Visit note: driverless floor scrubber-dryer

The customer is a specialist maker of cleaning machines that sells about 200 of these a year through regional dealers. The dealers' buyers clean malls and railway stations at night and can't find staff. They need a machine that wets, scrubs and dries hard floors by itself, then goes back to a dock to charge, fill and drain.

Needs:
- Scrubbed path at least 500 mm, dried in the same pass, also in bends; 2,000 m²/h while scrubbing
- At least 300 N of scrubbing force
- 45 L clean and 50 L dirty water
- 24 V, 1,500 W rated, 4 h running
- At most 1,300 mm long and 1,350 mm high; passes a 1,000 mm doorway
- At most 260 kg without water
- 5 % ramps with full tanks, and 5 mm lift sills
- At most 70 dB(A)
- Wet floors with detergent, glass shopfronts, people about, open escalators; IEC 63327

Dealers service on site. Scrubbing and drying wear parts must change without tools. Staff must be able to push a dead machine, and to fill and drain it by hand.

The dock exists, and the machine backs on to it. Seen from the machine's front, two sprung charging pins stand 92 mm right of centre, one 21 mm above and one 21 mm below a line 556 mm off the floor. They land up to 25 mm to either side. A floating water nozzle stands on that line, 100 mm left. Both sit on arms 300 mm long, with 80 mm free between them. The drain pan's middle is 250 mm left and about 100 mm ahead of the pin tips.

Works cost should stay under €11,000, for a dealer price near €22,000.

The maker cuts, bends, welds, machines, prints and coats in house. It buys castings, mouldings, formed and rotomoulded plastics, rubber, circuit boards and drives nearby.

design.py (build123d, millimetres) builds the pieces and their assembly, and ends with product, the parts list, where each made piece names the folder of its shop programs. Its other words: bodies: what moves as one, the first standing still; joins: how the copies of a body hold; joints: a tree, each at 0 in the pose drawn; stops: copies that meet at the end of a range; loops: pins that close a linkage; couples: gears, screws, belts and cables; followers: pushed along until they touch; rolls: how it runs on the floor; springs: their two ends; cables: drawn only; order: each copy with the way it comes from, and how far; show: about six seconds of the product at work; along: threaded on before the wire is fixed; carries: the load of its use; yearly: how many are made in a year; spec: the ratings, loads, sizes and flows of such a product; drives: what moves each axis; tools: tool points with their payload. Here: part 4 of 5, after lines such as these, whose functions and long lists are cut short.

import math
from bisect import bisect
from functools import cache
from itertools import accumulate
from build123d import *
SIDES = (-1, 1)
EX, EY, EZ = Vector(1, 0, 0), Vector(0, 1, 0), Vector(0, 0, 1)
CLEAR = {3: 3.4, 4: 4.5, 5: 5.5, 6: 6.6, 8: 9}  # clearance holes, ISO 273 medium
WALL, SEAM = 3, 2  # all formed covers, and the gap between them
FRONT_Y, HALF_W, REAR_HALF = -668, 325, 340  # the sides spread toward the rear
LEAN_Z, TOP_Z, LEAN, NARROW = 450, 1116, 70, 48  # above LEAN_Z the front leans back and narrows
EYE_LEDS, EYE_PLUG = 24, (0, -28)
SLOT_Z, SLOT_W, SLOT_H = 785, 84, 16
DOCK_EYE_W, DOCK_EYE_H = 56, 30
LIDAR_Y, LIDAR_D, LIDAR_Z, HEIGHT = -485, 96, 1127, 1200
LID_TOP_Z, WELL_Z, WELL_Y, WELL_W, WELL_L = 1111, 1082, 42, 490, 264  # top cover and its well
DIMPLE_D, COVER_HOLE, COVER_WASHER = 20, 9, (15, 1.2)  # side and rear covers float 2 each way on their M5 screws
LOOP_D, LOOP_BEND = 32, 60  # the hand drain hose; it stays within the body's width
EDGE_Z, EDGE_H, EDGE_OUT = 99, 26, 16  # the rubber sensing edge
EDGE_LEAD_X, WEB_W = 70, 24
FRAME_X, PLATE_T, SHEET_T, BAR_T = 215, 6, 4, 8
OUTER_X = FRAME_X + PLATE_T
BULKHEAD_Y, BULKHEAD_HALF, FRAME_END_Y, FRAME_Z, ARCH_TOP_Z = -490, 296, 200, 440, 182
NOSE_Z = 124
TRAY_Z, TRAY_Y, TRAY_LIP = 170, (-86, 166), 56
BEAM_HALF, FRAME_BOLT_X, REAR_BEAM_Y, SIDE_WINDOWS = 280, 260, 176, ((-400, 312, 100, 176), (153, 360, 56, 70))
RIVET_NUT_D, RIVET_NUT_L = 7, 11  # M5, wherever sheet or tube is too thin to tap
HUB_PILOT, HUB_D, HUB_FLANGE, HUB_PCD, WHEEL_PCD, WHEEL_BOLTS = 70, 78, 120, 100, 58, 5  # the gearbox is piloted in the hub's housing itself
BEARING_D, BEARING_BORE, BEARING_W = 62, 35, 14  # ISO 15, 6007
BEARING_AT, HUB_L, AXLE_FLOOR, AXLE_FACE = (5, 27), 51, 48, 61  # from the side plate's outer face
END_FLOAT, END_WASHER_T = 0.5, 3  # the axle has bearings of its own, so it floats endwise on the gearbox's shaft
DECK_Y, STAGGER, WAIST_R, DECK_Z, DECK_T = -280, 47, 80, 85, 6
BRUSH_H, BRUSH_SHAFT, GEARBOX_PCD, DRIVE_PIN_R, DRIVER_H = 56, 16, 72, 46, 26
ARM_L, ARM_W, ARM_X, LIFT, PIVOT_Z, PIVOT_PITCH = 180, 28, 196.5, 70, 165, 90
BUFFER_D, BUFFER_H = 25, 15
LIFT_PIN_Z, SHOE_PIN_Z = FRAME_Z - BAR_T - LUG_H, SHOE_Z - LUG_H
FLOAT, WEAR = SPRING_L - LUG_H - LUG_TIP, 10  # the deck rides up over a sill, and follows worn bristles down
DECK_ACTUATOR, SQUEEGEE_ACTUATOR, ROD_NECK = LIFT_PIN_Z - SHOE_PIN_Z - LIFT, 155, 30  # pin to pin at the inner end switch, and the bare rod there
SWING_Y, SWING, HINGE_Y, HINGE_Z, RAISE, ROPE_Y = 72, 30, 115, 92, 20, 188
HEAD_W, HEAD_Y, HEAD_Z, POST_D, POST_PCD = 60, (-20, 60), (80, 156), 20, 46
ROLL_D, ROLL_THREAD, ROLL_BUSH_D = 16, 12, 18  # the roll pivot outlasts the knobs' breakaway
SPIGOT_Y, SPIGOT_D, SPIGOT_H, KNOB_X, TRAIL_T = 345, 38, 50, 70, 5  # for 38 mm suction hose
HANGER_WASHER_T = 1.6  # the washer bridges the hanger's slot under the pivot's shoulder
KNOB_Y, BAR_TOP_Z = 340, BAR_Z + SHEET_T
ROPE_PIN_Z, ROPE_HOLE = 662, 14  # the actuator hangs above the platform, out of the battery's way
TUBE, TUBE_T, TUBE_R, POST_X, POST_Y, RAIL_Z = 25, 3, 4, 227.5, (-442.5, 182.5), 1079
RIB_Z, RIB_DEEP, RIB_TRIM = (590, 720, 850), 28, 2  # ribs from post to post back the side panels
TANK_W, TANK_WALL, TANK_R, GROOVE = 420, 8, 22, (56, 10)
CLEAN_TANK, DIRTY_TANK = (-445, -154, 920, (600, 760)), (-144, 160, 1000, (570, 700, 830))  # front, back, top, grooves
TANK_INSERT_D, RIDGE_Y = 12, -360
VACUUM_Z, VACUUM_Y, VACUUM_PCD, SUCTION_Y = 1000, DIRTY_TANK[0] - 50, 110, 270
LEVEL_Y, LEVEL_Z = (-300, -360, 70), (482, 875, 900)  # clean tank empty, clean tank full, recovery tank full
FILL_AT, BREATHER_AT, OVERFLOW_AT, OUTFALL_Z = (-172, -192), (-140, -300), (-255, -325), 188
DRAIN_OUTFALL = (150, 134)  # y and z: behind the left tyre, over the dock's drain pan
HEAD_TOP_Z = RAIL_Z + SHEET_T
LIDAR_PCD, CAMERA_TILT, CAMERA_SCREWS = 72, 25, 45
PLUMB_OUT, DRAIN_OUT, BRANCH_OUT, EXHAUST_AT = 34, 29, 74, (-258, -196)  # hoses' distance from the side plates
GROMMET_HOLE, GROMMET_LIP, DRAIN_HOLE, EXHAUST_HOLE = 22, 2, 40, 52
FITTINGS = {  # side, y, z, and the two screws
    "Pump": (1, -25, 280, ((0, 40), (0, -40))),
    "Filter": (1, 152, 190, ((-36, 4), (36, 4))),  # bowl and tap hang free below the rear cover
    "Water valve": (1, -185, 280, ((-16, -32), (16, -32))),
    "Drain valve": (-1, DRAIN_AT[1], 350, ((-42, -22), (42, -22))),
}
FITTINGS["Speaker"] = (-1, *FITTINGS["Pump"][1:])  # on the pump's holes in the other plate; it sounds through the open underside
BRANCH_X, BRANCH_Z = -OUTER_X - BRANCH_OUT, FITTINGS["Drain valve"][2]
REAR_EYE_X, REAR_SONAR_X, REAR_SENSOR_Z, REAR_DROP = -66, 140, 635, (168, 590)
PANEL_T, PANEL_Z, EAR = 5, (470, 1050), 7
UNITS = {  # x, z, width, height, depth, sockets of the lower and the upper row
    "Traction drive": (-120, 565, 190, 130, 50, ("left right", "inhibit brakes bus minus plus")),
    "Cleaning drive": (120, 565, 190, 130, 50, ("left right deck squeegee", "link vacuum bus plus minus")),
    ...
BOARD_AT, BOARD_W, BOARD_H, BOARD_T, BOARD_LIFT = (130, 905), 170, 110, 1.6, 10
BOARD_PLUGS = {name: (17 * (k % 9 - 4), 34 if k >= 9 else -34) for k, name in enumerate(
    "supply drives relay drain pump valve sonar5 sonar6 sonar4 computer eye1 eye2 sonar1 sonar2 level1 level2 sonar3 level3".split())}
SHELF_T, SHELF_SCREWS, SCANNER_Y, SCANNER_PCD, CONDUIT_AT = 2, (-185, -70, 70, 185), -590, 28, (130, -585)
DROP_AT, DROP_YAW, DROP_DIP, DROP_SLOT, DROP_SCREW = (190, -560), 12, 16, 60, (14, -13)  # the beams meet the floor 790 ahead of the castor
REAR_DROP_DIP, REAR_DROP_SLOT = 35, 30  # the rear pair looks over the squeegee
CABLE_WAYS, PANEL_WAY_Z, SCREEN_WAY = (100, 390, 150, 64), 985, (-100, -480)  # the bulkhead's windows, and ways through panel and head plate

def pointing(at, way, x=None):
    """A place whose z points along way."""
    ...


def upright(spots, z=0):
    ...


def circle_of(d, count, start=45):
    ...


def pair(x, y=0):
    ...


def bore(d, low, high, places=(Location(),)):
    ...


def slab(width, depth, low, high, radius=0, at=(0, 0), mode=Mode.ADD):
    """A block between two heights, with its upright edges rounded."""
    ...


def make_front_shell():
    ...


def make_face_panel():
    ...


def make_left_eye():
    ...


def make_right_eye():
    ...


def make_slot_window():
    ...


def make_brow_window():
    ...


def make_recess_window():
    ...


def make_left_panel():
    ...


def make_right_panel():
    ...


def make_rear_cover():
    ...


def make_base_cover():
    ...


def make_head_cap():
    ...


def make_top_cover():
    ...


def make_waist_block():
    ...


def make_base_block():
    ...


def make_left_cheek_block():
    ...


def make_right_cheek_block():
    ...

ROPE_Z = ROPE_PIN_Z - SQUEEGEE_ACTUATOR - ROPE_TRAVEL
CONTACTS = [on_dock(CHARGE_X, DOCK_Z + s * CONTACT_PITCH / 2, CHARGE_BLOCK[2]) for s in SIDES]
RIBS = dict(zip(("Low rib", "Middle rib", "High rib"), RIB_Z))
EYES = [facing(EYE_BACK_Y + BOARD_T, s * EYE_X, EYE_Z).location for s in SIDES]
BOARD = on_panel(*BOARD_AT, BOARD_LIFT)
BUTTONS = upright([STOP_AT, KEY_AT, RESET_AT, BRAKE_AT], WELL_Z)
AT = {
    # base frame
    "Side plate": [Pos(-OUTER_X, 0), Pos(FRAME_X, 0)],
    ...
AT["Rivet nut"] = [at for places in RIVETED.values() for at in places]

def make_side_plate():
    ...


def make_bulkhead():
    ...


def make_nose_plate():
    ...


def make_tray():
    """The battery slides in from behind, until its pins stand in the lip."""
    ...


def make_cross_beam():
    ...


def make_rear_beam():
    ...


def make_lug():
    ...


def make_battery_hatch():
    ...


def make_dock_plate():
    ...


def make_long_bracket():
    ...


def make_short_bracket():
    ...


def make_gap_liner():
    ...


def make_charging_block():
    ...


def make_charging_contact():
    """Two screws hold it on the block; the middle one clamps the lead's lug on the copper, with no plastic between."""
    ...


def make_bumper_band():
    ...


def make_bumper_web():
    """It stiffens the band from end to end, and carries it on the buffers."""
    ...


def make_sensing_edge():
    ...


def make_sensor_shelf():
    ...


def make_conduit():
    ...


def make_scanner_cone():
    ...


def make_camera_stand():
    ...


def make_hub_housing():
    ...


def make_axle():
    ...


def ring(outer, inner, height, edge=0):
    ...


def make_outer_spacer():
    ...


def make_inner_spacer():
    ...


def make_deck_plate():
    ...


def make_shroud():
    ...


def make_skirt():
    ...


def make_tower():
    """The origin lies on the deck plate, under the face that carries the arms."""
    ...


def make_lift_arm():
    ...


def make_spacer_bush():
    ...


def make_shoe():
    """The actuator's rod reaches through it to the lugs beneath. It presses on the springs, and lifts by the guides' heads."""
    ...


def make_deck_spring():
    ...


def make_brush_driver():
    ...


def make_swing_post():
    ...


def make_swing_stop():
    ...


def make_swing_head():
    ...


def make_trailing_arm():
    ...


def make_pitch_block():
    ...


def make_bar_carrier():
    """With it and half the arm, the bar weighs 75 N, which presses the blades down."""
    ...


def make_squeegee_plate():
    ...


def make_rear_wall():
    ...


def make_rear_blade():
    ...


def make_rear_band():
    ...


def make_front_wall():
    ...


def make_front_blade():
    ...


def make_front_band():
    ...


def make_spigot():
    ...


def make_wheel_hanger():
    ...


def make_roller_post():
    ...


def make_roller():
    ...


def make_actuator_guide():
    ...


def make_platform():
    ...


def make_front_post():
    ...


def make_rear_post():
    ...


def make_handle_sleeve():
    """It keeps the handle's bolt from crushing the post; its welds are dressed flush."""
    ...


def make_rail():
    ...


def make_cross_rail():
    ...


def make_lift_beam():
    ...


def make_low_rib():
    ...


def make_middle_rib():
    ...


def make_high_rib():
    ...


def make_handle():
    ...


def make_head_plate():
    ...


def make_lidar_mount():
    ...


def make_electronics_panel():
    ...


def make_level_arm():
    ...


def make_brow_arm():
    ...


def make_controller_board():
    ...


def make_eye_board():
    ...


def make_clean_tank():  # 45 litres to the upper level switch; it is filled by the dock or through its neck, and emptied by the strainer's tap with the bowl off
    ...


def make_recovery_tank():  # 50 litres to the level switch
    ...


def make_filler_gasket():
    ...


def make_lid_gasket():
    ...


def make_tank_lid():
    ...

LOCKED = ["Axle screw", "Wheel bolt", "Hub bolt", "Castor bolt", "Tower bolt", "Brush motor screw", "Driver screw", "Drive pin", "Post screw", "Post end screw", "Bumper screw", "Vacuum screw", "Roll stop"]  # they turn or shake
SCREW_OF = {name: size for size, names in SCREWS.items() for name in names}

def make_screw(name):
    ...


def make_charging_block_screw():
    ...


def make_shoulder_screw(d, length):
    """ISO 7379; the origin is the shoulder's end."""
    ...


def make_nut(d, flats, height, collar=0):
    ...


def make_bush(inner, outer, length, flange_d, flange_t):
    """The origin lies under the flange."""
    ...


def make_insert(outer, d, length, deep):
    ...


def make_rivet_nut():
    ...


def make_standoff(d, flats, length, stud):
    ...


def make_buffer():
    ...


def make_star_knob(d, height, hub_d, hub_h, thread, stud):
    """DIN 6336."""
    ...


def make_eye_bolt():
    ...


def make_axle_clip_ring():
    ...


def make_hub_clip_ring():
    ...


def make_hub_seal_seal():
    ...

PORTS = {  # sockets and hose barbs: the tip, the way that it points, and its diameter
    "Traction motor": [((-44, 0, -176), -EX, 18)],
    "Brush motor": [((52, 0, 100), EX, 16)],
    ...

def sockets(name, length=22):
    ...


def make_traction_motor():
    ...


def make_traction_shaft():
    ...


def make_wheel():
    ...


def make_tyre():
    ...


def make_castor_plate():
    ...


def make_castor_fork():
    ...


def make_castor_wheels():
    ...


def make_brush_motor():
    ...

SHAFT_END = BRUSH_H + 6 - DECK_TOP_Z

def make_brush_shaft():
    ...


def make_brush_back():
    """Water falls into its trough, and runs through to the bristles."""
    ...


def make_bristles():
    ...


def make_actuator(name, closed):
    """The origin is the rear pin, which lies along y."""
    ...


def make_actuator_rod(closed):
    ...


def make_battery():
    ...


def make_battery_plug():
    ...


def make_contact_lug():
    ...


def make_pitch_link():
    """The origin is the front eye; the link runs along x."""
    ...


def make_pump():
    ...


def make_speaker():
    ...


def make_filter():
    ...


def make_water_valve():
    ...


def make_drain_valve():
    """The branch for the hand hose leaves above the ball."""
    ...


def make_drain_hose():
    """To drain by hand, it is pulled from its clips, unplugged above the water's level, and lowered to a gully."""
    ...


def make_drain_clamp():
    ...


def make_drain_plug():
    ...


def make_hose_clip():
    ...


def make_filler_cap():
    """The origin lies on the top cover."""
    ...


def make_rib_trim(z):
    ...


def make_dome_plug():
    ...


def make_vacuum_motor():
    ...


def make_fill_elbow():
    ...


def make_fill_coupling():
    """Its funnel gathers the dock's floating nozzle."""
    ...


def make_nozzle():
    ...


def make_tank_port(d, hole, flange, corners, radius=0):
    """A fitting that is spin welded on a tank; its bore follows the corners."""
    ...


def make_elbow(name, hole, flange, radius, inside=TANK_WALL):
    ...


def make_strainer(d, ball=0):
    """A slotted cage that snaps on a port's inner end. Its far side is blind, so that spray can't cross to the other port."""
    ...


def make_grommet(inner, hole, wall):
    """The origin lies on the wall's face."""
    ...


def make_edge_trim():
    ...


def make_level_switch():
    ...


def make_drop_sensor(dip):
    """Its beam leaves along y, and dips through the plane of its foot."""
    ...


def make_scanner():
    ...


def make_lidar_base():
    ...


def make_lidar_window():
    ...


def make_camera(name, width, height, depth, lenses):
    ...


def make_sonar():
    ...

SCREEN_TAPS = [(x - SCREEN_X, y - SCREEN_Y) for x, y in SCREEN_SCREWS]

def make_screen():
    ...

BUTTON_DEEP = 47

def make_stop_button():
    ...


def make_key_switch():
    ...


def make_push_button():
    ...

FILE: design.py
def make_unit(name):
    _, _, width, height, depth, _ = UNITS[name]
    with BuildPart() as unit:
        slab(width, height, 0, depth, 4)
        slab(16, height + 4 * EAR, 0, 3, 3)
        bore(CLEAR[4], 0, 3, upright([(0, s * (height / 2 + EAR)) for s in SIDES]))
        sockets(name, 8)
    return unit.part


# ---- Cables and hoses but for the hand drain hose
# Rail 1, 25.6 V, 125 A (200 A for seconds), in single cores of 25 mm2: plus from the battery's plug by main fuse and contactor to each drive; minus from each drive by the fuse box's bar to the plug.
# Rail 2, 24 V 4 A and 12 V 8 A, in twin cores: branch fuse, converter (turned on by the key), then computer, controller board, safety relay and brake release.
# Charging, 50 A in 16 mm2: contacts, charge relay with its 60 A fuse, fuse box. The contacts are dead until the relay senses the dock's voltage; the computer opens it when the pack says so.
# The pack's management board reports charge and temperature to the computer by CAN, through the plug's two signal pins.
# Traction drive, 2 x 60 A peak: one hybrid cable each for motor, brake and encoder of the left and the right wheel.
# Cleaning drive: brush motors 2 x 25 A peak, vacuum motor 19 A, deck and squeegee actuators 5 A with their position signals.
# Controller board: pump 1 A, water valve, drain valve, two eye boards; inputs of six sonars and three level switches; a bus to both drives.
# Its supply, its switched loads, the switches, the sonars and each bus have plugs of their own kind, which do not fit one another.
# Computer: lidar, scanner, four cameras, screen, speaker, controller board, battery, charge relay.
# The stop button (two channels) opens the safety relay, which drops the contactor until the reset button is pressed: the drives lose their supply and the brakes close.
# The sensing edge and the front drop sensors make the safety relay inhibit forward travel, the rear drop sensors reverse travel: the robot stops, and can still back away.
# While the brake button beside the handle is held, the brake release opens both brakes from its own buffer battery: a stopped or flat machine can be pushed.
BEND = 3.3  # cable diameters


def port(name, k=0, copy=0):
    """A socket's tip and the way that it points."""
    tip, way, _ = PORTS[name][k]
    at = AT[name][copy] * pointing(tip, way)
    return at.position, Plane(at).z_dir


def socket(unit, name):
    return port(unit, " ".join(UNITS[unit][-1]).split().index(name))


def plug(name):
    return (BOARD * Pos(*BOARD_PLUGS[name], BOARD_T + 7)).position, -EY


def step(point, move):
    """A move sets some of x, y and z."""
    return Vector(*(move.get(axis, value) for axis, value in zip("xyz", point)))


def cable(d, start, moves, end, finish="black rubber", last="chassis", first="chassis", rides=0):
    """A run from socket to socket with rounded corners. The last `rides` corners move with the body of its end."""
    (a, out), (b, back) = start, end
    corners = [a]
    for move in moves:
        corners.append(corners[-1] + out * move if isinstance(move, (int, float)) else step(corners[-1], move))
    corners += [b + back * (corners[-1] - b).dot(back), b]
    corners = [p for p, before in zip(corners, [None, *corners]) if before is None or (p - before).length > 0.01]
    through = [(first, a, out)]
    for k, (before, corner, after) in enumerate(zip(corners, corners[1:], corners[2:])):
        u, v = (corner - before).normalized(), (after - corner).normalized()
        half = math.radians(u.get_angle(v)) / 2
        if half > 0.01:
            body, reach = last if k >= len(corners) - 2 - rides else first, BEND * d * math.tan(half)
            middle = corner + (v - u).normalized() * BEND * d * (1 / math.cos(half) - 1)
            through += [(body, corner - u * reach, u), (body, middle, (u + v).normalized()), (body, corner + v * reach, v)]
    through.append((last, b, -back))
    return {"d": d, "finish": finish, "through": [[body, [round(v, 2) for v in at], [round(v, 4) for v in way]] for body, at, way in through]}


def link(d, start, lane, end, *moves, **more):
    """A run that leaves the panel forward to the plane y = lane."""
    return cable(d, start, [dict(y=lane), *moves], end, **more)


def to_the_rear(hand, z):
    """Round a front post, along the tanks, and in behind them."""
    return dict(x=hand * (POST_X + TUBE), z=z), dict(y=-410), dict(x=hand * (TANK_W / 2 + 7), y=-350), dict(y=DIRTY_TANK[1] + 10)


def to_the_pack(k, x=110, *before):
    """Through the bulkhead and both windows of the right side plate; the bow outside lets the plug be drawn and laid aside."""
    tip = port("Battery plug", k)[0]
    return port("Battery plug", k), *before, dict(x=x, z=tip.Z + 14), dict(y=SIDE_WINDOWS[0][0]), dict(x=290), dict(y=0), dict(y=90, z=tip.Z), dict(y=tip.Y)


def to_the_shelf(k):
    tip = port("Drop sensor", 0, k)[0]
    return port("Drop sensor", 0, k), dict(x=tip.X, z=400), dict(y=tip.Y, z=300)


def to_the_button(k, x):
    """Over the panel's top edge, and under the head plate."""
    at, z = BUTTONS[k].position, WELL_Z + 7 - BUTTON_DEEP
    return (Vector(at.X, at.Y - 11, z), -EY), dict(x=x, z=1064), dict(y=-400), dict(y=-340, z=z), dict(y=-160), dict(x=at.X, y=-60)


HOSE, RED, YELLOW = "clear", "red rubber", "yellow rubber"
CABLES = [
    # supply
    link(10, socket("Fuse box", "battery+"), -566, *to_the_pack(1), finish=RED),
    link(10, socket("Fuse box", "battery-"), -574, *to_the_pack(0)),
    link(4, socket("Computer", "battery"), -562, *to_the_pack(2, 96, dict(z=640))),
    link(10, socket("Fuse box", "main"), -580, socket("Contactor", "in"), finish=RED),
    link(10, socket("Contactor", "traction"), -556, socket("Traction drive", "plus"), finish=RED),
    link(10, socket("Contactor", "cleaning"), -554, socket("Cleaning drive", "plus"), finish=RED),
    link(10, socket("Fuse box", "traction-"), -590, socket("Traction drive", "minus")),
    link(10, socket("Fuse box", "cleaning-"), -550, socket("Cleaning drive", "minus")),
    link(6, socket("Fuse box", "converter"), -532, socket("Converter", "in")),
    link(5, socket("Converter", "computer"), -538, socket("Computer", "supply")),
    link(5, socket("Converter", "board"), -518, plug("supply")),
    link(4, socket("Converter", "relay"), -516, socket("Safety relay", "supply")),
    link(4, socket("Converter", "brakes"), -526, socket("Brake release", "supply")),
    link(4, socket("Converter", "key"), -536, *to_the_button(1, -170)),
    # charging
    link(8, socket("Charge relay", "dock+"), -570, port("Contact lug", 0, 1), *to_the_rear(1, CONTACTS[1].position.Z), finish=RED),
    link(8, socket("Charge relay", "dock-"), -548, port("Contact lug", 0, 0), *to_the_rear(1, CONTACTS[0].position.Z)),
    link(8, socket("Charge relay", "out+"), -542, socket("Fuse box", "charge+"), finish=RED),
    link(8, socket("Charge relay", "out-"), -538, socket("Fuse box", "charge-")),
    link(4, socket("Computer", "charge"), -558, socket("Charge relay", "control")),
    # motors
    link(9, socket("Traction drive", "left"), -546, port("Traction motor", 0, 0), dict(x=-45, z=368), dict(y=TRAY_Y[0] - 11)),
    link(9, socket("Traction drive", "right"), -546, port("Traction motor", 0, 1), dict(x=45, z=368), dict(y=TRAY_Y[0] - 11)),
    link(8, socket("Cleaning drive", "left"), -516, port("Brush motor", 0, 0), dict(x=-56, z=388), dict(y=DECK_Y - STAGGER), last="deck", rides=1),
    link(8, socket("Cleaning drive", "right"), -516, port("Brush motor", 0, 1), dict(x=56, z=388), dict(y=DECK_Y + STAGGER), last="deck", rides=1),
    link(5, socket("Cleaning drive", "deck"), -534, port("Deck actuator"), dict(x=34, z=402), dict(y=-440), dict(x=0, y=-400, z=LIFT_PIN_Z - 29), last="deck actuator"),
    link(5, socket("Cleaning drive", "squeegee"), -516, port("Squeegee actuator"), *to_the_rear(1, 620), dict(x=130), dict(x=90, y=ROPE_Y, z=ROPE_PIN_Z - 29)),
    link(7, socket("Cleaning drive", "vacuum"), -516, port("Vacuum motor", 1)),
    # stop circuit, brakes and buses
    link(4, socket("Safety relay", "coil"), -536, socket("Contactor", "coil"), finish=YELLOW),
    link(4, socket("Safety relay", "inhibit"), -516, socket("Traction drive", "inhibit"), finish=YELLOW),
    link(4, socket("Safety relay", "status"), -548, plug("relay")),
    link(4, socket("Safety relay", "stop"), -532, *to_the_button(0, 190), finish=YELLOW),
    link(4, socket("Safety relay", "reset"), -544, *to_the_button(2, 198), finish=YELLOW),
    link(3.5, socket("Safety relay", "edge"), -552, (Vector(EDGE_LEAD_X, FRONT_Y, EDGE_Z), EY), dict(x=CONDUIT_AT[0] - 50, z=400), dict(x=CONDUIT_AT[0], y=CONDUIT_AT[1], z=300), dict(z=NOSE_Z - 9),
         dict(x=EDGE_LEAD_X + 40, y=-575, z=EDGE_Z), dict(x=EDGE_LEAD_X, y=-610), finish=YELLOW),
    link(3.5, socket("Safety relay", "drop1"), -516, *to_the_shelf(0), finish=YELLOW),
    link(3.5, socket("Safety relay", "drop2"), -544, *to_the_shelf(1), finish=YELLOW),
    link(3.5, socket("Safety relay", "drop3"), -528, port("Rear drop sensor", 0, 0), *to_the_rear(-1, REAR_DROP[1] + 16), finish=YELLOW),
    link(3.5, socket("Safety relay", "drop4"), -528, port("Rear drop sensor", 0, 1), *to_the_rear(1, REAR_DROP[1] + 16), finish=YELLOW),
    link(4, socket("Brake release", "button"), -524, *to_the_button(3, -198)),
    link(5, socket("Brake release", "brakes"), -540, socket("Traction drive", "brakes")),
    link(4, plug("drives"), -538, socket("Cleaning drive", "bus")),
    link(4, socket("Cleaning drive", "link"), -590, socket("Traction drive", "bus")),
    link(4, plug("computer"), -536, socket("Computer", "board")),
    # valves, pump, lights and small sensors
    link(5, plug("drain"), -576, port("Drain valve", 3), dict(x=-152, z=384), dict(y=-392), dict(x=-OUTER_X - 9), dict(y=-100), dict(x=-OUTER_X - 40, y=-20, z=BRANCH_Z + 18)),
    link(5, plug("pump"), -558, port("Pump", 2), dict(x=160, z=372), dict(y=-465), dict(y=-425, z=352), dict(x=OUTER_X + 11), dict(y=-150), dict(x=OUTER_X + 26, y=-110, z=FITTINGS["Pump"][2] + 20)),
    link(4, plug("valve"), -534, port("Water valve", 3), dict(x=145, z=372), dict(y=-470), dict(y=-425, z=FITTINGS["Water valve"][2] + 48)),
    link(3, plug("eye1"), -548, ((EYES[0] * Pos(*EYE_PLUG, -7)).position, EY)),
    link(3, plug("eye2"), -494, ((EYES[1] * Pos(*EYE_PLUG, -7)).position, EY)),
    link(3, plug("sonar1"), -528, port("Sonar", 0, 0), dict(x=-130, z=890)),
    link(3, plug("sonar2"), -514, port("Sonar", 0, 1), dict(x=135, z=890)),
    link(3, plug("sonar3"), -582, port("Sonar", 0, 2), dict(x=-200, z=340), dict(y=-585, z=300)),
    link(3, plug("sonar4"), -560, port("Sonar", 0, 3), dict(x=200, z=340), dict(y=-585, z=300)),
    link(3, plug("sonar5"), -520, port("Sonar", 0, 4), dict(x=100, z=640), *to_the_rear(-1, REAR_SENSOR_Z)),
    link(3, plug("sonar6"), -494, port("Sonar", 0, 5), *to_the_rear(1, REAR_SENSOR_Z)),
    link(3, plug("level1"), -540, port("Level switch", 0, 0), dict(x=250, z=LEVEL_Z[0])),
    link(3, plug("level2"), -494, port("Level switch", 0, 2), dict(x=250, z=965), dict(y=0), dict(y=40, z=LEVEL_Z[2])),
    link(3, plug("level3"), -494, port("Level switch", 0, 1), dict(x=250, z=LEVEL_Z[1])),
    # the computer's sensors
    link(5, socket("Computer", "lidar"), -538, port("Lidar base"), dict(z=1030), dict(y=LIDAR_Y, z=1062)),
    link(4, socket("Computer", "brow"), -534, port("Depth camera", 0, 1), dict(z=1010), dict(y=-515, z=1060), dict(x=-30, y=-535, z=1069)),
    link(5, socket("Computer", "screen"), -538, port("Screen"), dict(z=1010), dict(x=SCREEN_WAY[0], y=SCREEN_WAY[1], z=1040)),
    link(4, socket("Computer", "level"), -538, port("Depth camera", 0, 0), dict(z=SLOT_Z + 20)),
    link(4, socket("Computer", "dock"), -536, port("Dock camera"), dict(z=480)),
    link(4, socket("Computer", "rear"), -534, port("Dock camera", 0, 1), *to_the_rear(-1, 620), dict(x=-120), dict(x=REAR_EYE_X, z=REAR_SENSOR_Z)),
    link(4, socket("Computer", "scanner"), -578, port("Scanner"), dict(z=420), dict(x=-45, z=255)),
    link(4, socket("Computer", "speaker"), -552, port("Speaker"), dict(z=700), dict(x=-132, z=404), dict(y=-465), dict(y=-425, z=345), dict(x=-OUTER_X - 9), dict(y=-150), dict(x=-OUTER_X - 14, y=-100, z=FITTINGS["Speaker"][2])),
    # clean water, 10 mm bore
    cable(14, port("Fill elbow"), [dict(z=760), dict(x=FILL_AT[0], z=900), dict(z=DIRTY_TANK[2] + 12)], port("Tank barb"), HOSE),
    cable(14, port("Tank barb", 0, 1), [dict(z=VACUUM_Z), dict(x=OVERFLOW_AT[0], y=OVERFLOW_AT[1])], (Vector(*OVERFLOW_AT, OUTFALL_Z), EZ), HOSE),  # breather and overflow
    cable(14, port("Outlet elbow"), [dict(x=OUTER_X + 52), dict(y=-60), dict(x=OUTER_X + PLUMB_OUT, y=60)], port("Filter", 0), HOSE),
    cable(14, port("Filter", 1), [dict(z=FITTINGS["Pump"][2])], port("Pump", 0), HOSE),
    cable(14, port("Pump", 1), [], port("Water valve", 0), HOSE),
    *[cable(14, port("Water valve", 2 - k), [dict(y=-425)], port("Nozzle", 0, k), HOSE, "deck") for k in (0, 1)],
    # dirty water and air
    cable(32, port("Drain elbow"), [], port("Drain valve", 0)),
    cable(32, port("Drain valve", 1), [44, dict(y=DRAIN_OUTFALL[0], z=DRAIN_OUTFALL[1] + 44)], (Vector(-OUTER_X - DRAIN_OUT, *DRAIN_OUTFALL), EZ)),

    cable(44, port("Vacuum motor", 0), [dict(x=EXHAUST_AT[0]), dict(z=800), dict(y=EXHAUST_AT[1], z=600)], (Vector(*EXHAUST_AT, OUTFALL_Z + 50), EZ)),
    {"d": 44, "finish": "black rubber", "through": [["chassis", list(port("Suction elbow")[0]), [0, 0, -1]], ["swing head", [0, 430, 490], [0, 0, -1]], ["squeegee", [0, SPIGOT_Y, BAR_TOP_Z + SPIGOT_H], [0, 0, -1]]]},
    # the squeegee's lifting rope
    {"d": 3, "finish": "stainless steel", "through": [["squeegee rod", [0, ROPE_Y, ROPE_Z - 10], [0, 0, -1]], ["chassis", [0, ROPE_Y, FRAME_Z], [0, 0, -1]], ["squeegee arm", [0, ROPE_Y, BAR_TOP_Z + TRAIL_T + 36], [0, 0, -1]]]},
]


# ---- Parts list
# Cut steel edges that a hand meets (bumper, squeegee, side plates, nose plate, sensor shelf, hatch) are broken 0.3 x 45 or tumbled before coating
S235, S304, ALU, BLACK, WHITE = "mild steel S235", "stainless steel 304", "aluminium 6061-T6", "#1c1c1c paint", "#efeeec paint"
MADE = {
    ("ABS", WHITE): ["Front shell", "Left panel", "Right panel", "Rear cover"],
    ("ABS", "#33322e paint"): ["Base cover"],
    ("ABS", "#16161a paint"): ["Head cap"],
    ("ABS", "#555a6a paint"): ["Top cover"],
    ("ABS", "black plastic"): ["Shroud", "Waist block", "Base block", "Left cheek block", "Right cheek block", "Actuator guide"],
    ("acetal (POM)", "black plastic"): ["Charging block"],
    ("PC", "#0c0c0e plastic"): ["Face panel"],
    ("PC", "#ffe060 plastic"): ["Left eye", "Right eye"],
    ("acrylic", "#14182a plastic"): ["Slot window"],
    ("acrylic", "#1c1c1e plastic"): ["Brow window", "Recess window"],
    ("acrylic", "clear"): ["Tank lid"],
    ("HDPE", "grey plastic"): ["Clean tank", "Recovery tank"],
    ("acetal (POM)", "#70747a plastic"): ["Roller", "Spacer bush"],
    ("foam", "black rubber"): ["Lid gasket", "Filler gasket"],
    ("rubber NR", "#3a2c24 rubber"): ["Rear blade", "Front blade"],
    (S235, BLACK): ["Side plate", "Bulkhead", "Nose plate", "Tray", "Cross beam", "Rear beam", "Lug", "Battery hatch", "Dock plate", "Long bracket", "Short bracket", "Gap liner", "Sensor shelf", "Camera stand", "Shoe", "Swing stop",
                    "Platform", "Front post", "Rear post", "Rail", "Cross rail", "Lift beam", *RIBS, "Handle sleeve", "Head plate", "Level arm", "Brow arm", "Lift arm", "Tower", "Trailing arm", "Bar carrier"],
    (S235, "#33322e paint"): ["Bumper band", "Bumper web"],
    (S235, "zinc steel"): ["Outer spacer", "Inner spacer"],
    ("steel C45", "zinc steel"): ["Axle"],
    (S304, "stainless steel"): ["Deck plate", "Deck spring", "Handle"],
    (S304, "#3a3a38 paint"): ["Squeegee plate", "Rear wall", "Front wall", "Rear band", "Front band", "Spigot", "Wheel hanger", "Roller post"],
    ("stainless steel 303", "stainless steel"): ["Swing post", "Conduit"],
    (ALU, "aluminium"): ["Hub housing", "Brush driver", "Swing head", "Pitch block", "Scanner cone", "Lidar mount"],
    ("aluminium 5052-H32", "aluminium"): ["Electronics panel"],
    ("copper", "nickel"): ["Charging contact"],
    ("FR4", "green"): ["Controller board", "Eye board"],
}
PITCHES = {3: 0.5, 4: 0.7, 5: 0.8, 6: 1, 8: 1.25, 10: 1.5, 12: 1.75, 16: 1.5, 22: 1.5}


def threads(d, start, end, spots=((0, 0),), male=False):
    return [{"male": male, "d": d, "pitch": PITCHES[d], "from": [x, y, start], "to": [x, y, end]} for x, y in spots]


def bought(name, material, finish, grams, *lists):
    return {"bought": name, "material": material, "finish": finish, "grams": grams, **({"threads": sum(lists, [])} if lists else {})}


def locked(size):
    """A screw that comes with a threadlocking patch."""
    d, length = map(int, size.split(" M")[1].split("x"))
    return bought(f"socket screw {size}, A2, with locking patch", STEEL, STEEL, round(0.0062 * d**2 * (length + 2.2 * d), 1), threads(d, 0, -length, male=True))


TRACTION = "brushless servo gearmotor 24 V 400 W, planetary gearbox 25:1, with encoder and spring-applied brake, IP65"
BRUSH_DRIVE = "DC motor 24 V 250 W with planetary gearbox 15:1, 200 rpm, IP65"
CASTOR_UNIT, WHEEL_UNIT = "twin-wheel swivel castor 100 mm, plate 116 x 100, 250 kg", "drive wheel 200 x 50, non-marking polyurethane on aluminium"
BRUSH_UNIT, LIDAR_UNIT, SONAR_UNIT = "disc brush 280 mm (11 inch), nylon, with steel ring for a magnet", "3D lidar 12 V 9 W, 16 beams, Ethernet", "twin ultrasonic sensor 5 V, M16 stem, IP67"
DECK_LIFT, SQUEEGEE_LIFT = (f"electric linear actuator 24 V, 750 N, 15 mm/s, stroke {stroke}, self-locking, with end switches and potentiometer" for stroke in (LIFT + WEAR, 50))
BUFFER = bought("rubber buffer mount 25 x 15 M6, stud 6 mm and tapped hole", "rubber", "black rubber", 24, threads(6, 0, -6, male=True), threads(6, BUFFER_H, BUFFER_H - 8))
PLASTIC, STEEL = "black plastic", "stainless steel"
BOUGHT = {
    "Traction motor": bought(TRACTION, "aluminium", "black paint", 5600, threads(8, -PLATE_T, -20, circle_of(HUB_PCD, 4))),
    "Traction shaft": bought(TRACTION, "steel", "steel", 275, threads(6, AXLE_FLOOR + END_FLOAT, AXLE_FLOOR + END_FLOAT - 16)),
    "Axle washer": bought("shaft end washer M6, 25 x 3, zinc steel", "steel", "zinc steel", 10.8),
    **{name: bought("deep groove ball bearing 6007-2RS, 35 x 62 x 14", "steel", "steel", grams) for name, grams in (("Bearing outer ring", 100), ("Bearing inner ring", 55))},
    "Hub circlip": {**bought("bore circlip DIN 472 62 x 2, groove 65 x 2.15", "spring steel", "blackened steel", 12), "flexible": True},
    "Axle circlip": {**bought("shaft circlip DIN 471 35 x 1.5, groove 33 x 1.6", "spring steel", "blackened steel", 4), "flexible": True},
    "Hub seal": bought("rotary shaft seal 40 x 62 x 7, type A, nbr", "rubber NBR", "black rubber", 26),
    "Wheel": bought(WHEEL_UNIT, "aluminium", "aluminium", 800),
    "Tyre": bought(WHEEL_UNIT, "polyurethane", "#44464a rubber", 680),
    "Castor plate": bought(CASTOR_UNIT, "steel", "zinc steel", 600),
    "Castor fork": bought(CASTOR_UNIT, "steel", "zinc steel", 700),
    "Castor wheels": bought(CASTOR_UNIT, "polyurethane", "#26262a rubber", 600),
    "Brush motor": bought(BRUSH_DRIVE, "aluminium", "black paint", 4900, threads(6, 0, 13, circle_of(GEARBOX_PCD, 4))),
    "Brush shaft": bought(BRUSH_DRIVE, "steel", "steel", 175, threads(6, SHAFT_END, SHAFT_END + 16)),
    "Brush back": bought(BRUSH_UNIT, "PP", PLASTIC, 850),
    "Bristles": bought(BRUSH_UNIT, "nylon bristle", "#3c3c38 plastic", 350),
    "Brush magnet": bought("neodymium ring magnet 60 x 32 x 5, nickel plated", "neodymium", "nickel", 76),
    "Driver washer": bought("large washer M6, 24 x 2", STEEL, STEEL, 6.5),
    "Skirt": bought("flexible strip brush 45 mm, nylon, with clip-on edge carrier", "nylon bristle", PLASTIC, 420),
    "Nozzle": bought("hose barb 10 mm, M10 thread", "brass", "brass", 22, threads(10, 0, -14, male=True)),
    "Pivot bush": bought("flanged plain bush 10 x 12 x 9, flange 18, plastic", "acetal (POM)", "grey plastic", 0.7),
    "Swing bush": bought("flanged plain bush 20 x 23 x 16.5, flange 30, plastic", "acetal (POM)", "grey plastic", 3),
    "Short pivot": bought("shoulder screw 10 x 10, M8, ISO 7379, 12.9, with locking patch", "steel", "blackened steel", 20, threads(8, 0, -13, male=True)),
    "Long pivot": bought("shoulder screw 10 x 20, M8, ISO 7379, 12.9, with locking patch", "steel", "blackened steel", 26, threads(8, 0, -13, male=True)),
    "Spring guide": bought("shoulder screw 10 x 60, M8, ISO 7379, 12.9, with locking patch", "steel", "blackened steel", 50, threads(8, 0, -13, male=True)),
    "Roll pivot": bought("shoulder screw 16 x 60, M12, ISO 7379, 12.9, with locking patch", "steel", "blackened steel", 143, threads(ROLL_THREAD, 0, -18, male=True)),
    "Roll bush": bought("flanged plain bush 16 x 18 x 12, flange 24, plastic", "acetal (POM)", "grey plastic", 1.2),
    "Roll nut": {"bought": "ISO4032 M12"},
    "Pitch link": bought("turnbuckle link M8, 140 to 160 between two lined eyes of 10, with lock nuts", STEEL, STEEL, 130),
    "Clevis pin": bought("shoulder screw 8 x 30, M6, ISO 7379, 12.9", "steel", "blackened steel", 19, threads(6, 0, -11, male=True)),
    "Pivot nut": {"bought": "ISO4032 M8"},
    **dict.fromkeys(["Clevis nut", "Eye nut"], {"bought": "ISO7040 M6"}),
    "Weld nut": bought("hexagon weld nut M8, DIN 929, A2", S304, STEEL, 6, threads(8, 0, 6.5)),
    "Rivet nut": bought("knurled rivet nut M5, sunk head, for a 7 mm hole", "steel", "zinc steel", 1.5, threads(5, -SHEET_T, -RIVET_NUT_L)),
    "Deck actuator": bought(DECK_LIFT, "aluminium", "aluminium", 950),
    "Deck actuator rod": bought(DECK_LIFT, STEEL, STEEL, 150),
    "Squeegee actuator": bought(SQUEEGEE_LIFT, "aluminium", "aluminium", 850),
    "Squeegee actuator rod": bought(SQUEEGEE_LIFT, STEEL, STEEL, 110),
    **dict.fromkeys(["Bumper buffer", "Vacuum buffer"], BUFFER),
    "Post washer": bought("large or penny washer ISO7093 M8, 24 x 2, zinc steel", "steel", "zinc steel", 6),
    "Hanger washer": {"bought": "ISO7089 M8"},
    "Contact washer": {"bought": "ISO7089 M6"},
    "Contact lug": bought("angled tubular cable lug 16 mm2, M6, tinned copper", "copper", "nickel", 12),
    "Eye bolt": bought("eye bolt M6, 75 kg, stainless A2", STEEL, STEEL, 45, threads(6, 0, -13, male=True)),
    "Squeegee knob": bought("star knob 40, M8x16 stud, DIN 6336", "PA6", PLASTIC, 24, threads(8, 0, -16, male=True)),
    "Band screw": bought("knurled thumb screw DIN 464 M5x12, stainless", STEEL, STEEL, 16, threads(5, 0, -12, male=True)),
    "Lid knob": bought("star knob 32, M6x25 stud, DIN 6336", "PA6", PLASTIC, 14, threads(6, 0, -25, male=True)),
    "Sensing edge": bought("safety edge 26 x 16, EPDM profile, 8k2, self-adhesive, cut to length", "rubber EPDM", "#2b2a28 rubber", 330),
    "Battery": bought("battery pack LiFePO4 25.6 V 160 Ah, with fuse, protection board, thermistors, CAN port and socket", "steel", "#2a3f66 paint", 42000),
    "Battery plug": bought("battery plug 24 V 175 A, two poles and two signal pins", "PC", "red plastic", 190),
    "Pump": bought("diaphragm water pump 24 V 25 W, 2 l/min", "PP", PLASTIC, 650),
    "Filter": bought("water strainer with tap, 10 mm barbs", "PP", "white plastic", 160),
    "Water valve": bought("solenoid water valve 24 V 6 W, two outlets, 10 mm barbs", "PA6", "white plastic", 220),
    "Drain valve": bought("motorised ball valve 24 V 5 W, closes without power, 25 mm barbs, with a tee before the ball", "PVC", "grey plastic", 620),
    "Drain hose": {**bought("rubber hose 24 x 32, cut to length", "rubber EPDM", "#2c2f3a rubber", 345), "tube": LOOP_D},
    "Drain clamp": bought("ear hose clamp 32, stainless", STEEL, STEEL, 6),
    "Drain plug": bought("expanding hose plug 24, with wing", "rubber EPDM", "black rubber", 28),
    "Hose clip": bought("snap-in pipe clip 32", "PA6", PLASTIC, 7),
    "Clip nut": {"bought": "ISO7040 M5"},
    "Filler cap": bought("push-in filler cap 66", "TPE", "#2c5fa8 rubber", 36),
    **{name + " trim": bought("edge trim for a wall of 4, self-adhesive, cut to length", "rubber EPDM", "black rubber", 20) for name in RIBS},
    "Dome plug": bought("snap-in dome plug for an 8 mm hole, chromed", "PA6", "chrome", 0.6),
    "Fill elbow": bought("bulkhead elbow M16 x 1.5, 10 mm barb", "acetal (POM)", "white plastic", 28, threads(16, 0, 18, male=True)),
    "Fill coupling": bought("self-closing dock coupling with guide funnel, M16 x 1.5", STEEL, STEEL, 130, threads(16, 0, 16)),
    "Vacuum motor": bought("bypass vacuum motor 24 V 450 W, two stages, 12 kPa", "steel", "zinc steel", 2600, threads(6, 0, -9, circle_of(VACUUM_PCD, 3, 90))),
    "Vacuum sleeve": bought("rubber hose 36 x 46, cut to length", "rubber EPDM", "black rubber", 22),
    "Tank insert": bought("blind spin-weld tank insert M6, 12 x 17, brass in a jacket of HDPE", "HDPE", "white plastic", 4, threads(6, 0, -14)),
    "Tank barb": bought("spin-weld tank fitting, 10 mm barb", "HDPE", "white plastic", 4),
    "Outlet elbow": bought("spin-weld tank elbow, 10 mm barb", "HDPE", "white plastic", 6),
    "Drain elbow": bought("spin-weld tank elbow, 25 mm barb", "HDPE", "white plastic", 20),
    "Vacuum spigot": bought("spin-weld tank fitting, 38 mm", "HDPE", "white plastic", 30),
    "Suction elbow": bought("spin-weld tank elbow, 38 mm", "HDPE", PLASTIC, 85),
    "Float shut-off": bought("float cage with ball, for a 38 mm port", "PP", "white plastic", 70),
    "Debris basket": bought("strainer basket, for a 38 mm port", "PP", "yellow plastic", 80),
    "Level switch": bought("side float switch, 16 mm, 24 V", "PP", "white plastic", 18),
    "Level seal": bought("push-in tank seal 15 x 22, for a wall of 8", "rubber EPDM", "black rubber", 3),
    "Hose grommet": bought("grommet 16 x 22, for a wall of 4", "rubber EPDM", "black rubber", 2),
    "Plate grommet": bought("grommet 16 x 22, for a wall of 6", "rubber EPDM", "black rubber", 2.4),
    "Rope bush": bought("snap-in bush 10 x 14, for a wall of 4", "TPU", PLASTIC, 1),
    "Exhaust grommet": bought("grommet 46 x 52, for a wall of 4", "rubber EPDM", "black rubber", 5),
    "Cable bush": bought("push-in cable bush 9 x 12", "PA6", PLASTIC, 0.7),
    "Edge trim": bought("edge grommet strip for a wall of 6, self-adhesive, cut to length", "rubber EPDM", "black rubber", 14),
    **{name: bought(f"time-of-flight drop sensor 24 V, with switching output, beam at {dip} degrees", "ABS", PLASTIC, 18) for name, dip in (("Drop sensor", DROP_DIP), ("Rear drop sensor", REAR_DROP_DIP))},
    "Scanner": bought("planar lidar 5 V 2 W", "PC", "#8c9086 plastic", 60, threads(4, 0, -11, pair(SCANNER_PCD / 2))),
    "Lidar base": bought(LIDAR_UNIT, "aluminium", "aluminium", 300, threads(5, 0, 10, circle_of(LIDAR_PCD, 4))),
    "Lidar window": bought(LIDAR_UNIT, "PC", "#1a2250 plastic", 530),
    "Depth camera": bought("depth camera 5 V 3 W, USB", "aluminium", "black paint", 75, threads(3, 0, 5.5, pair(CAMERA_SCREWS / 2))),
    "Dock camera": bought("docking camera 5 V 2 W, USB", "aluminium", "black paint", 60, threads(3, 0, 5.5, pair(CAMERA_SCREWS / 2))),
    "Sonar": bought(SONAR_UNIT, "ABS", PLASTIC, 20, threads(16, 0, -18, male=True)),
    "Sonar ring": bought(SONAR_UNIT, "aluminium", "#8a8c88 paint", 1.4),
    "Sonar nut": {"bought": "ISO4035 M16x1.5"},
    "Screen": bought("touch screen 10.1 inch, 12 V 8 W, panel mount", "glass", PLASTIC, 900, threads(4, -WALL, -WALL - 7, SCREEN_TAPS)),
    "Stop button": bought("emergency stop button 22 mm, 2 NC, 24 V", "PA6", "red plastic", 60, threads(22, 0, -18, male=True)),
    "Key switch": bought("key switch 22 mm, 24 V", "zinc", "chrome", 70, threads(22, 0, -18, male=True)),
    **{name: bought("push button 22 mm, 24 V, spring return", "PA6", finish, 35, threads(22, 0, -18, male=True)) for name, finish in (("Reset button", "blue plastic"), ("Brake button", "yellow plastic"))},
    "Button nut": bought("panel nut M22 x 1.5", "brass", "nickel", 8, threads(22, 0, 4)),
    "Traction drive": bought("dual brushless servo drive 24 V, 2 x 60 A peak, with brake outputs and safe direction inputs", "aluminium", "black paint", 1300),
    "Cleaning drive": bought("five-channel DC motor drive 24 V, 3 x 40 A and 2 x 8 A", "aluminium", "black paint", 1200),
    "Fuse box": bought("fuse box 32 V, main fuse 125 A, branch fuse 15 A, with minus bar", "PA6", PLASTIC, 450),
    "Contactor": bought("contactor 24 V 150 A", "PA6", PLASTIC, 480),
    "Converter": bought("DC converter 24 V to 12 V and 24 V, 200 W, with remote on", "aluminium", "aluminium", 400),
    "Safety relay": bought("programmable safety relay 24 V: two-channel stop with reset, safety edge and four sensor inputs, three safe outputs", "PA6", "yellow plastic", 380),
    "Charge relay": bought("charge relay 24 V 80 A, normally open, voltage sensing, with 60 A fuse", "PA6", PLASTIC, 340),
    "Brake release": bought("brake release module 24 V 2 A, with buffer battery", "PA6", "grey plastic", 220),
    "Computer": bought("fanless industrial computer 12 V 45 W, with radio and inertial unit", "aluminium", "#3a3d42 paint", 1700),
    "Speaker": bought("USB speaker 5 V 3 W, IP65", "ABS", PLASTIC, 110),
    "Cap standoff": bought("hexagon spacer M5 x 30, male-female", "brass", "brass", 14, threads(5, 0, -10, male=True), threads(5, 30, 20)),
    "Cover standoff": bought("hexagon spacer M5 x 25, male-female", "brass", "brass", 12, threads(5, 0, -10, male=True), threads(5, 25, 15)),
    "Board standoff": bought("hexagon spacer M3 x 10, male-female", "brass", "brass", 2.2, threads(3, 0, -6, male=True), threads(3, 10, 4)),
    "Charging block screw": {"bought": "ISO10642 M5x30", "finish": STEEL},
    **dict.fromkeys(["Side screw", "Rear screw"], bought("button screw ISO7380 M5x16 with captive washer 15 x 1.2, A2", STEEL, STEEL, 4.4, threads(5, 0, COVER_WASHER[1] - 16, male=True))),
    "Block insert": {"bought": "INSERT M5x8"},
    **{name: locked(size) if name in LOCKED else {"bought": size, "finish": STEEL} for name, size in SCREW_OF.items()},
}
PIECES = {name: {"folder": name.lower().replace(" ", "_"), "material": material, "finish": finish} for (material, finish), names in MADE.items() for name in names} | BOUGHT


def placed(name, piece):
    return [place * piece for place in AT[name]]


if __name__ == "__main__":
    assembly = Compound(children=[
        Location() * make_front_shell(),  # Front shell-1
        Location() * make_left_panel(),  # Left panel-1
        Location() * make_right_panel(),  # Right panel-1
        Location() * make_rear_cover(),  # Rear cover-1
        Location() * make_base_cover(),  # Base cover-1
        Location() * make_head_cap(),  # Head cap-1
        Location() * make_top_cover(),  # Top cover-1
        *placed("Shroud", make_shroud()),  # Shroud
        *placed("Waist block", make_waist_block()),  # Waist block
        *placed("Base block", make_base_block()),  # Base block
        Location() * make_left_cheek_block(),  # Left cheek block-1
        Location() * make_right_cheek_block(),  # Right cheek block-1
        *placed("Actuator guide", make_actuator_guide()),  # Actuator guide
        *placed("Charging block", make_charging_block()),  # Charging block
        Location() * make_face_panel(),  # Face panel-1
        Location() * make_left_eye(),  # Left eye-1
        Location() * make_right_eye(),  # Right eye-1
        *placed("Slot window", make_slot_window()),  # Slot window
        *placed("Brow window", make_brow_window()),  # Brow window
        *placed("Recess window", make_recess_window()),  # Recess window
        *placed("Tank lid", make_tank_lid()),  # Tank lid
        Location() * make_clean_tank(),  # Clean tank-1
        Location() * make_recovery_tank(),  # Recovery tank-1
        *placed("Roller", make_roller()),  # Roller
        *placed("Spacer bush", make_spacer_bush()),  # Spacer bush
        *placed("Lid gasket", make_lid_gasket()),  # Lid gasket
        *placed("Filler gasket", make_filler_gasket()),  # Filler gasket
        *placed("Rear blade", make_rear_blade()),  # Rear blade
        *placed("Front blade", make_front_blade()),  # Front blade
        *placed("Side plate", make_side_plate()),  # Side plate
        Location() * make_bulkhead(),  # Bulkhead-1
        Location() * make_nose_plate(),  # Nose plate-1
        Location() * make_tray(),  # Tray-1
        *placed("Cross beam", make_cross_beam()),  # Cross beam
        *placed("Rear beam", make_rear_beam()),  # Rear beam
        *placed("Lug", make_lug()),  # Lug
        Location() * make_battery_hatch(),  # Battery hatch-1
        Location() * make_dock_plate(),  # Dock plate-1
        *placed("Long bracket", make_long_bracket()),  # Long bracket
        *placed("Short bracket", make_short_bracket()),  # Short bracket
        Location() * make_gap_liner(),  # Gap liner-1
        Location() * make_sensor_shelf(),  # Sensor shelf-1
        Location() * make_camera_stand(),  # Camera stand-1
        *placed("Shoe", make_shoe()),  # Shoe
        *placed("Swing stop", make_swing_stop()),  # Swing stop
        Location() * make_platform(),  # Platform-1
        *placed("Front post", make_front_post()),  # Front post
        *placed("Rear post", make_rear_post()),  # Rear post
        *placed("Rail", make_rail()),  # Rail
        *placed("Cross rail", make_cross_rail()),  # Cross rail
        *placed("Lift beam", make_lift_beam()),  # Lift beam
        *placed("Low rib", make_low_rib()),  # Low rib
        *placed("Middle rib", make_middle_rib()),  # Middle rib
        *placed("High rib", make_high_rib()),  # High rib
        *placed("Handle sleeve", make_handle_sleeve()),  # Handle sleeve
        Location() * make_head_plate(),  # Head plate-1
        Location() * make_level_arm(),  # Level arm-1
        Location() * make_brow_arm(),  # Brow arm-1
        *placed("Lift arm", make_lift_arm()),  # Lift arm
        *placed("Tower", make_tower()),  # Tower
        Location() * make_trailing_arm(),  # Trailing arm-1
        Location() * make_bar_carrier(),  # Bar carrier-1
        Location() * make_bumper_band(),  # Bumper band-1
        Location() * make_bumper_web(),  # Bumper web-1
        *placed("Outer spacer", make_outer_spacer()),  # Outer spacer
        *placed("Inner spacer", make_inner_spacer()),  # Inner spacer
        *placed("Axle", make_axle()),  # Axle
        *placed("Deck plate", make_deck_plate()),  # Deck plate
        *placed("Deck spring", make_deck_spring()),  # Deck spring
        *placed("Rear band", make_rear_band()),  # Rear band
        *placed("Front band", make_front_band()),  # Front band
        *placed("Handle", make_handle()),  # Handle
        Location() * make_squeegee_plate(),  # Squeegee plate-1
        *placed("Rear wall", make_rear_wall()),  # Rear wall
        *placed("Front wall", make_front_wall()),  # Front wall
        *placed("Spigot", make_spigot()),  # Spigot
        *placed("Wheel hanger", make_wheel_hanger()),  # Wheel hanger
        *placed("Roller post", make_roller_post()),  # Roller post
        *placed("Swing post", make_swing_post()),  # Swing post
        *placed("Conduit", make_conduit()),  # Conduit
        *placed("Hub housing", make_hub_housing()),  # Hub housing
        *placed("Brush driver", make_brush_driver()),  # Brush driver
        *placed("Swing head", make_swing_head()),  # Swing head
        Location() * make_pitch_block(),  # Pitch block-1
        *placed("Scanner cone", make_scanner_cone()),  # Scanner cone
        *placed("Lidar mount", make_lidar_mount()),  # Lidar mount
        Location() * make_electronics_panel(),  # Electronics panel-1
        *placed("Charging contact", make_charging_contact()),  # Charging contact
        *placed("Controller board", make_controller_board()),  # Controller board
        *placed("Eye board", make_eye_board()),  # Eye board
        *placed("Traction motor", make_traction_motor()),  # Traction motor
        *placed("Traction shaft", make_traction_shaft()),  # Traction shaft
        *placed("Axle washer", ring(25, 6.4, END_WASHER_T)),  # Axle washer
        *placed("Bearing outer ring", ring(BEARING_D, BEARING_BORE + 9.1, BEARING_W, 0.3)),  # Bearing outer ring
        *placed("Bearing inner ring", ring(BEARING_BORE + 9, BEARING_BORE, BEARING_W)),  # Bearing inner ring
        *placed("Hub circlip", make_hub_clip_ring()),  # Hub circlip
        *placed("Axle circlip", make_axle_clip_ring()),  # Axle circlip
        *placed("Hub seal", make_hub_seal_seal()),  # Hub seal
        *placed("Wheel", make_wheel()),  # Wheel
        *placed("Tyre", make_tyre()),  # Tyre
        *placed("Castor plate", make_castor_plate()),  # Castor plate
        *placed("Castor fork", make_castor_fork()),  # Castor fork
        *placed("Castor wheels", make_castor_wheels()),  # Castor wheels
        *placed("Brush motor", make_brush_motor()),  # Brush motor
        *placed("Brush shaft", make_brush_shaft()),  # Brush shaft
        *placed("Brush back", make_brush_back()),  # Brush back
        *placed("Bristles", make_bristles()),  # Bristles
        *placed("Brush magnet", ring(60, 32, 5)),  # Brush magnet
        *placed("Driver washer", ring(24, 6.6, 2)),  # Driver washer
        *placed("Skirt", make_skirt()),  # Skirt
        *placed("Nozzle", make_nozzle()),  # Nozzle
        *placed("Pivot bush", make_bush(10.04, 12.02, 9, 18, 1)),  # Pivot bush
        *placed("Swing bush", make_bush(POST_D, POST_D + 3.02, 16.5, 30, 1.5)),  # Swing bush
        *placed("Short pivot", make_shoulder_screw(10, 10)),  # Short pivot
        *placed("Long pivot", make_shoulder_screw(10, 20)),  # Long pivot
        *placed("Spring guide", make_shoulder_screw(10, 60)),  # Spring guide
        *placed("Roll pivot", make_shoulder_screw(ROLL_D, 60)),  # Roll pivot
        *placed("Roll bush", make_bush(ROLL_D + 0.04, ROLL_BUSH_D + 0.02, 12, 24, 1)),  # Roll bush
        *placed("Roll nut", make_nut(ROLL_THREAD, 18, 10.8)),  # Roll nut
        *placed("Pitch link", make_pitch_link()),  # Pitch link
        *placed("Clevis pin", make_shoulder_screw(8, 30)),  # Clevis pin
        *placed("Pivot nut", make_nut(8, 13, 6.8)),  # Pivot nut
        *placed("Clevis nut", make_nut(6, 10, 5.2, 1.8)),  # Clevis nut
        *placed("Eye nut", make_nut(6, 10, 5.2, 1.8)),  # Eye nut
        *placed("Weld nut", make_nut(8, 14, 6.5)),  # Weld nut
        *placed("Rivet nut", make_rivet_nut()),  # Rivet nut
        *placed("Deck actuator", make_actuator("Deck actuator", DECK_ACTUATOR)),  # Deck actuator
        *placed("Deck actuator rod", make_actuator_rod(DECK_ACTUATOR)),  # Deck actuator rod
        *placed("Squeegee actuator", make_actuator("Squeegee actuator", SQUEEGEE_ACTUATOR)),  # Squeegee actuator
        *placed("Squeegee actuator rod", make_actuator_rod(SQUEEGEE_ACTUATOR)),  # Squeegee actuator rod
        *placed("Bumper buffer", make_buffer()),  # Bumper buffer
        *placed("Vacuum buffer", make_buffer()),  # Vacuum buffer
        *placed("Post washer", ring(24, 8.4, 2)),  # Post washer
        *placed("Hanger washer", ring(16, 8.4, HANGER_WASHER_T)),  # Hanger washer
        *placed("Contact washer", ring(12, 6.4, 1.6)),  # Contact washer
        *placed("Contact lug", make_contact_lug()),  # Contact lug
        *placed("Eye bolt", make_eye_bolt()),  # Eye bolt
        *placed("Squeegee knob", make_star_knob(40, 26, 14, 13, 8, 16)),  # Squeegee knob
        *placed("Lid knob", make_star_knob(32, 21, 12, 10, 6, 25)),  # Lid knob
        Location() * make_sensing_edge(),  # Sensing edge-1
        *placed("Battery", make_battery()),  # Battery
        *placed("Battery plug", make_battery_plug()),  # Battery plug
        *placed("Pump", make_pump()),  # Pump
        *placed("Filter", make_filter()),  # Filter
        *placed("Water valve", make_water_valve()),  # Water valve
        *placed("Drain valve", make_drain_valve()),  # Drain valve
        Location() * make_drain_hose(),  # Drain hose-1
        *placed("Drain clamp", make_drain_clamp()),  # Drain clamp
        *placed("Drain plug", make_drain_plug()),  # Drain plug
        *placed("Hose clip", make_hose_clip()),  # Hose clip
        *placed("Clip nut", make_nut(5, 8, 4.7, 1.5)),  # Clip nut
        *placed("Filler cap", make_filler_cap()),  # Filler cap
        *placed("Low rib trim", make_rib_trim(RIB_Z[0])),  # Low rib trim
        *placed("Middle rib trim", make_rib_trim(RIB_Z[1])),  # Middle rib trim
        *placed("High rib trim", make_rib_trim(RIB_Z[2])),  # High rib trim
        *placed("Dome plug", make_dome_plug()),  # Dome plug
        *placed("Fill elbow", make_fill_elbow()),  # Fill elbow
        *placed("Fill coupling", make_fill_coupling()),  # Fill coupling
        *placed("Vacuum motor", make_vacuum_motor()),  # Vacuum motor
        *placed("Vacuum sleeve", ring(SPIGOT_D + 8, SPIGOT_D - 2, 36)),  # Vacuum sleeve
        *placed("Tank insert", make_insert(TANK_INSERT_D, 6, 17, 14)),  # Tank insert
        *placed("Tank barb", make_tank_port(10, 12, 28, [(0, 0, -TANK_WALL), PORTS["Tank barb"][0][0]])),  # Tank barb
        *placed("Outlet elbow", make_elbow("Outlet elbow", 12, 28, 12)),  # Outlet elbow
        *placed("Drain elbow", make_elbow("Drain elbow", 25, 44, 18)),  # Drain elbow
        *placed("Vacuum spigot", make_tank_port(SPIGOT_D, SPIGOT_D, 60, [(0, 0, -30), (0, 0, 28)])),  # Vacuum spigot
        *placed("Suction elbow", make_elbow("Suction elbow", SPIGOT_D, 60, 45, 30)),  # Suction elbow
        *placed("Float shut-off", make_strainer(70, 48)),  # Float shut-off
        *placed("Debris basket", make_strainer(80)),  # Debris basket
        *placed("Level switch", make_level_switch()),  # Level switch
        *placed("Level seal", make_grommet(15, GROMMET_HOLE, TANK_WALL)),  # Level seal
        *placed("Hose grommet", make_grommet(16, GROMMET_HOLE, SHEET_T)),  # Hose grommet
        *placed("Plate grommet", make_grommet(16, GROMMET_HOLE, PLATE_T)),  # Plate grommet
        *placed("Rope bush", make_grommet(10, ROPE_HOLE, SHEET_T)),  # Rope bush
        *placed("Exhaust grommet", make_grommet(46, EXHAUST_HOLE, SHEET_T)),  # Exhaust grommet
        *placed("Cable bush", make_bush(9, 12.08, 11, 17, 1.5)),  # Cable bush
        *placed("Edge trim", make_edge_trim()),  # Edge trim
        *placed("Drop sensor", make_drop_sensor(DROP_DIP)),  # Drop sensor
        *placed("Rear drop sensor", make_drop_sensor(REAR_DROP_DIP)),  # Rear drop sensor
        *placed("Scanner", make_scanner()),  # Scanner
        *placed("Lidar base", make_lidar_base()),  # Lidar base
        *placed("Lidar window", make_lidar_window()),  # Lidar window
        *placed("Depth camera", make_camera("Depth camera", 90, 25, 25, (-28, -9, 12, 28))),  # Depth camera
        *placed("Dock camera", make_camera("Dock camera", DOCK_EYE_W, DOCK_EYE_H, 24, (-12, 12))),  # Dock camera
        *placed("Sonar", make_sonar()),  # Sonar
        *placed("Sonar ring", ring(23, 14, 2)),  # Sonar ring
        *placed("Sonar nut", make_nut(16, 24, 8)),  # Sonar nut
        *placed("Screen", make_screen()),  # Screen
        *placed("Stop button", make_stop_button()),  # Stop button
        *placed("Key switch", make_key_switch()),  # Key switch
        *placed("Reset button", make_push_button()),  # Reset button
        *placed("Brake button", make_push_button()),  # Brake button
        *placed("Button nut", make_nut(22, 27, 4)),  # Button nut
        *placed("Traction drive", make_unit("Traction drive")),  # Traction drive
        *placed("Cleaning drive", make_unit("Cleaning drive")),  # Cleaning drive
        *placed("Fuse box", make_unit("Fuse box")),  # Fuse box
        *placed("Contactor", make_unit("Contactor")),  # Contactor
        *placed("Converter", make_unit("Converter")),  # Converter
        *placed("Safety relay", make_unit("Safety relay")),  # Safety relay
        *placed("Charge relay", make_unit("Charge relay")),  # Charge relay
        *placed("Brake release", make_unit("Brake release")),  # Brake release
        *placed("Computer", make_unit("Computer")),  # Computer
        *placed("Speaker", make_speaker()),  # Speaker
        *placed("Cap standoff", make_standoff(5, 8, TOP_Z - WALL - HEAD_TOP_Z, 10)),  # Cap standoff
        *placed("Cover standoff", make_standoff(5, 8, LID_TOP_Z - WALL - HEAD_TOP_Z, 10)),  # Cover standoff
        *placed("Board standoff", make_standoff(3, 5.5, BOARD_LIFT, 6)),  # Board standoff
        *placed("Charging block screw", make_charging_block_screw()),  # Charging block screw
        *placed("Block insert", make_insert(6, 5, 8, 8)),  # Block insert
        *placed("Board screw", make_screw("Board screw")),  # Board screw
        *placed("Camera screw", make_screw("Camera screw")),  # Camera screw
        *placed("Drop sensor screw", make_screw("Drop sensor screw")),  # Drop sensor screw
        *placed("Unit screw", make_screw("Unit screw")),  # Unit screw
        *placed("Scanner screw", make_screw("Scanner screw")),  # Scanner screw
        *placed("Shelf screw", make_screw("Shelf screw")),  # Shelf screw
        *placed("Fitting screw", make_screw("Fitting screw")),  # Fitting screw
        *placed("Block screw", make_screw("Block screw")),  # Block screw
        *placed("Cheek screw", make_screw("Cheek screw")),  # Cheek screw
        *placed("Head bolt", make_screw("Head bolt")),  # Head bolt
        *placed("Panel screw", make_screw("Panel screw")),  # Panel screw
        *placed("Axle screw", make_screw("Axle screw")),  # Axle screw
        *placed("Lidar screw", make_screw("Lidar screw")),  # Lidar screw
        *placed("Bumper screw", make_screw("Bumper screw")),  # Bumper screw
        *placed("Vacuum screw", make_screw("Vacuum screw")),  # Vacuum screw
        *placed("Post screw", make_screw("Post screw")),  # Post screw
        *placed("Contact screw", make_screw("Contact screw")),  # Contact screw
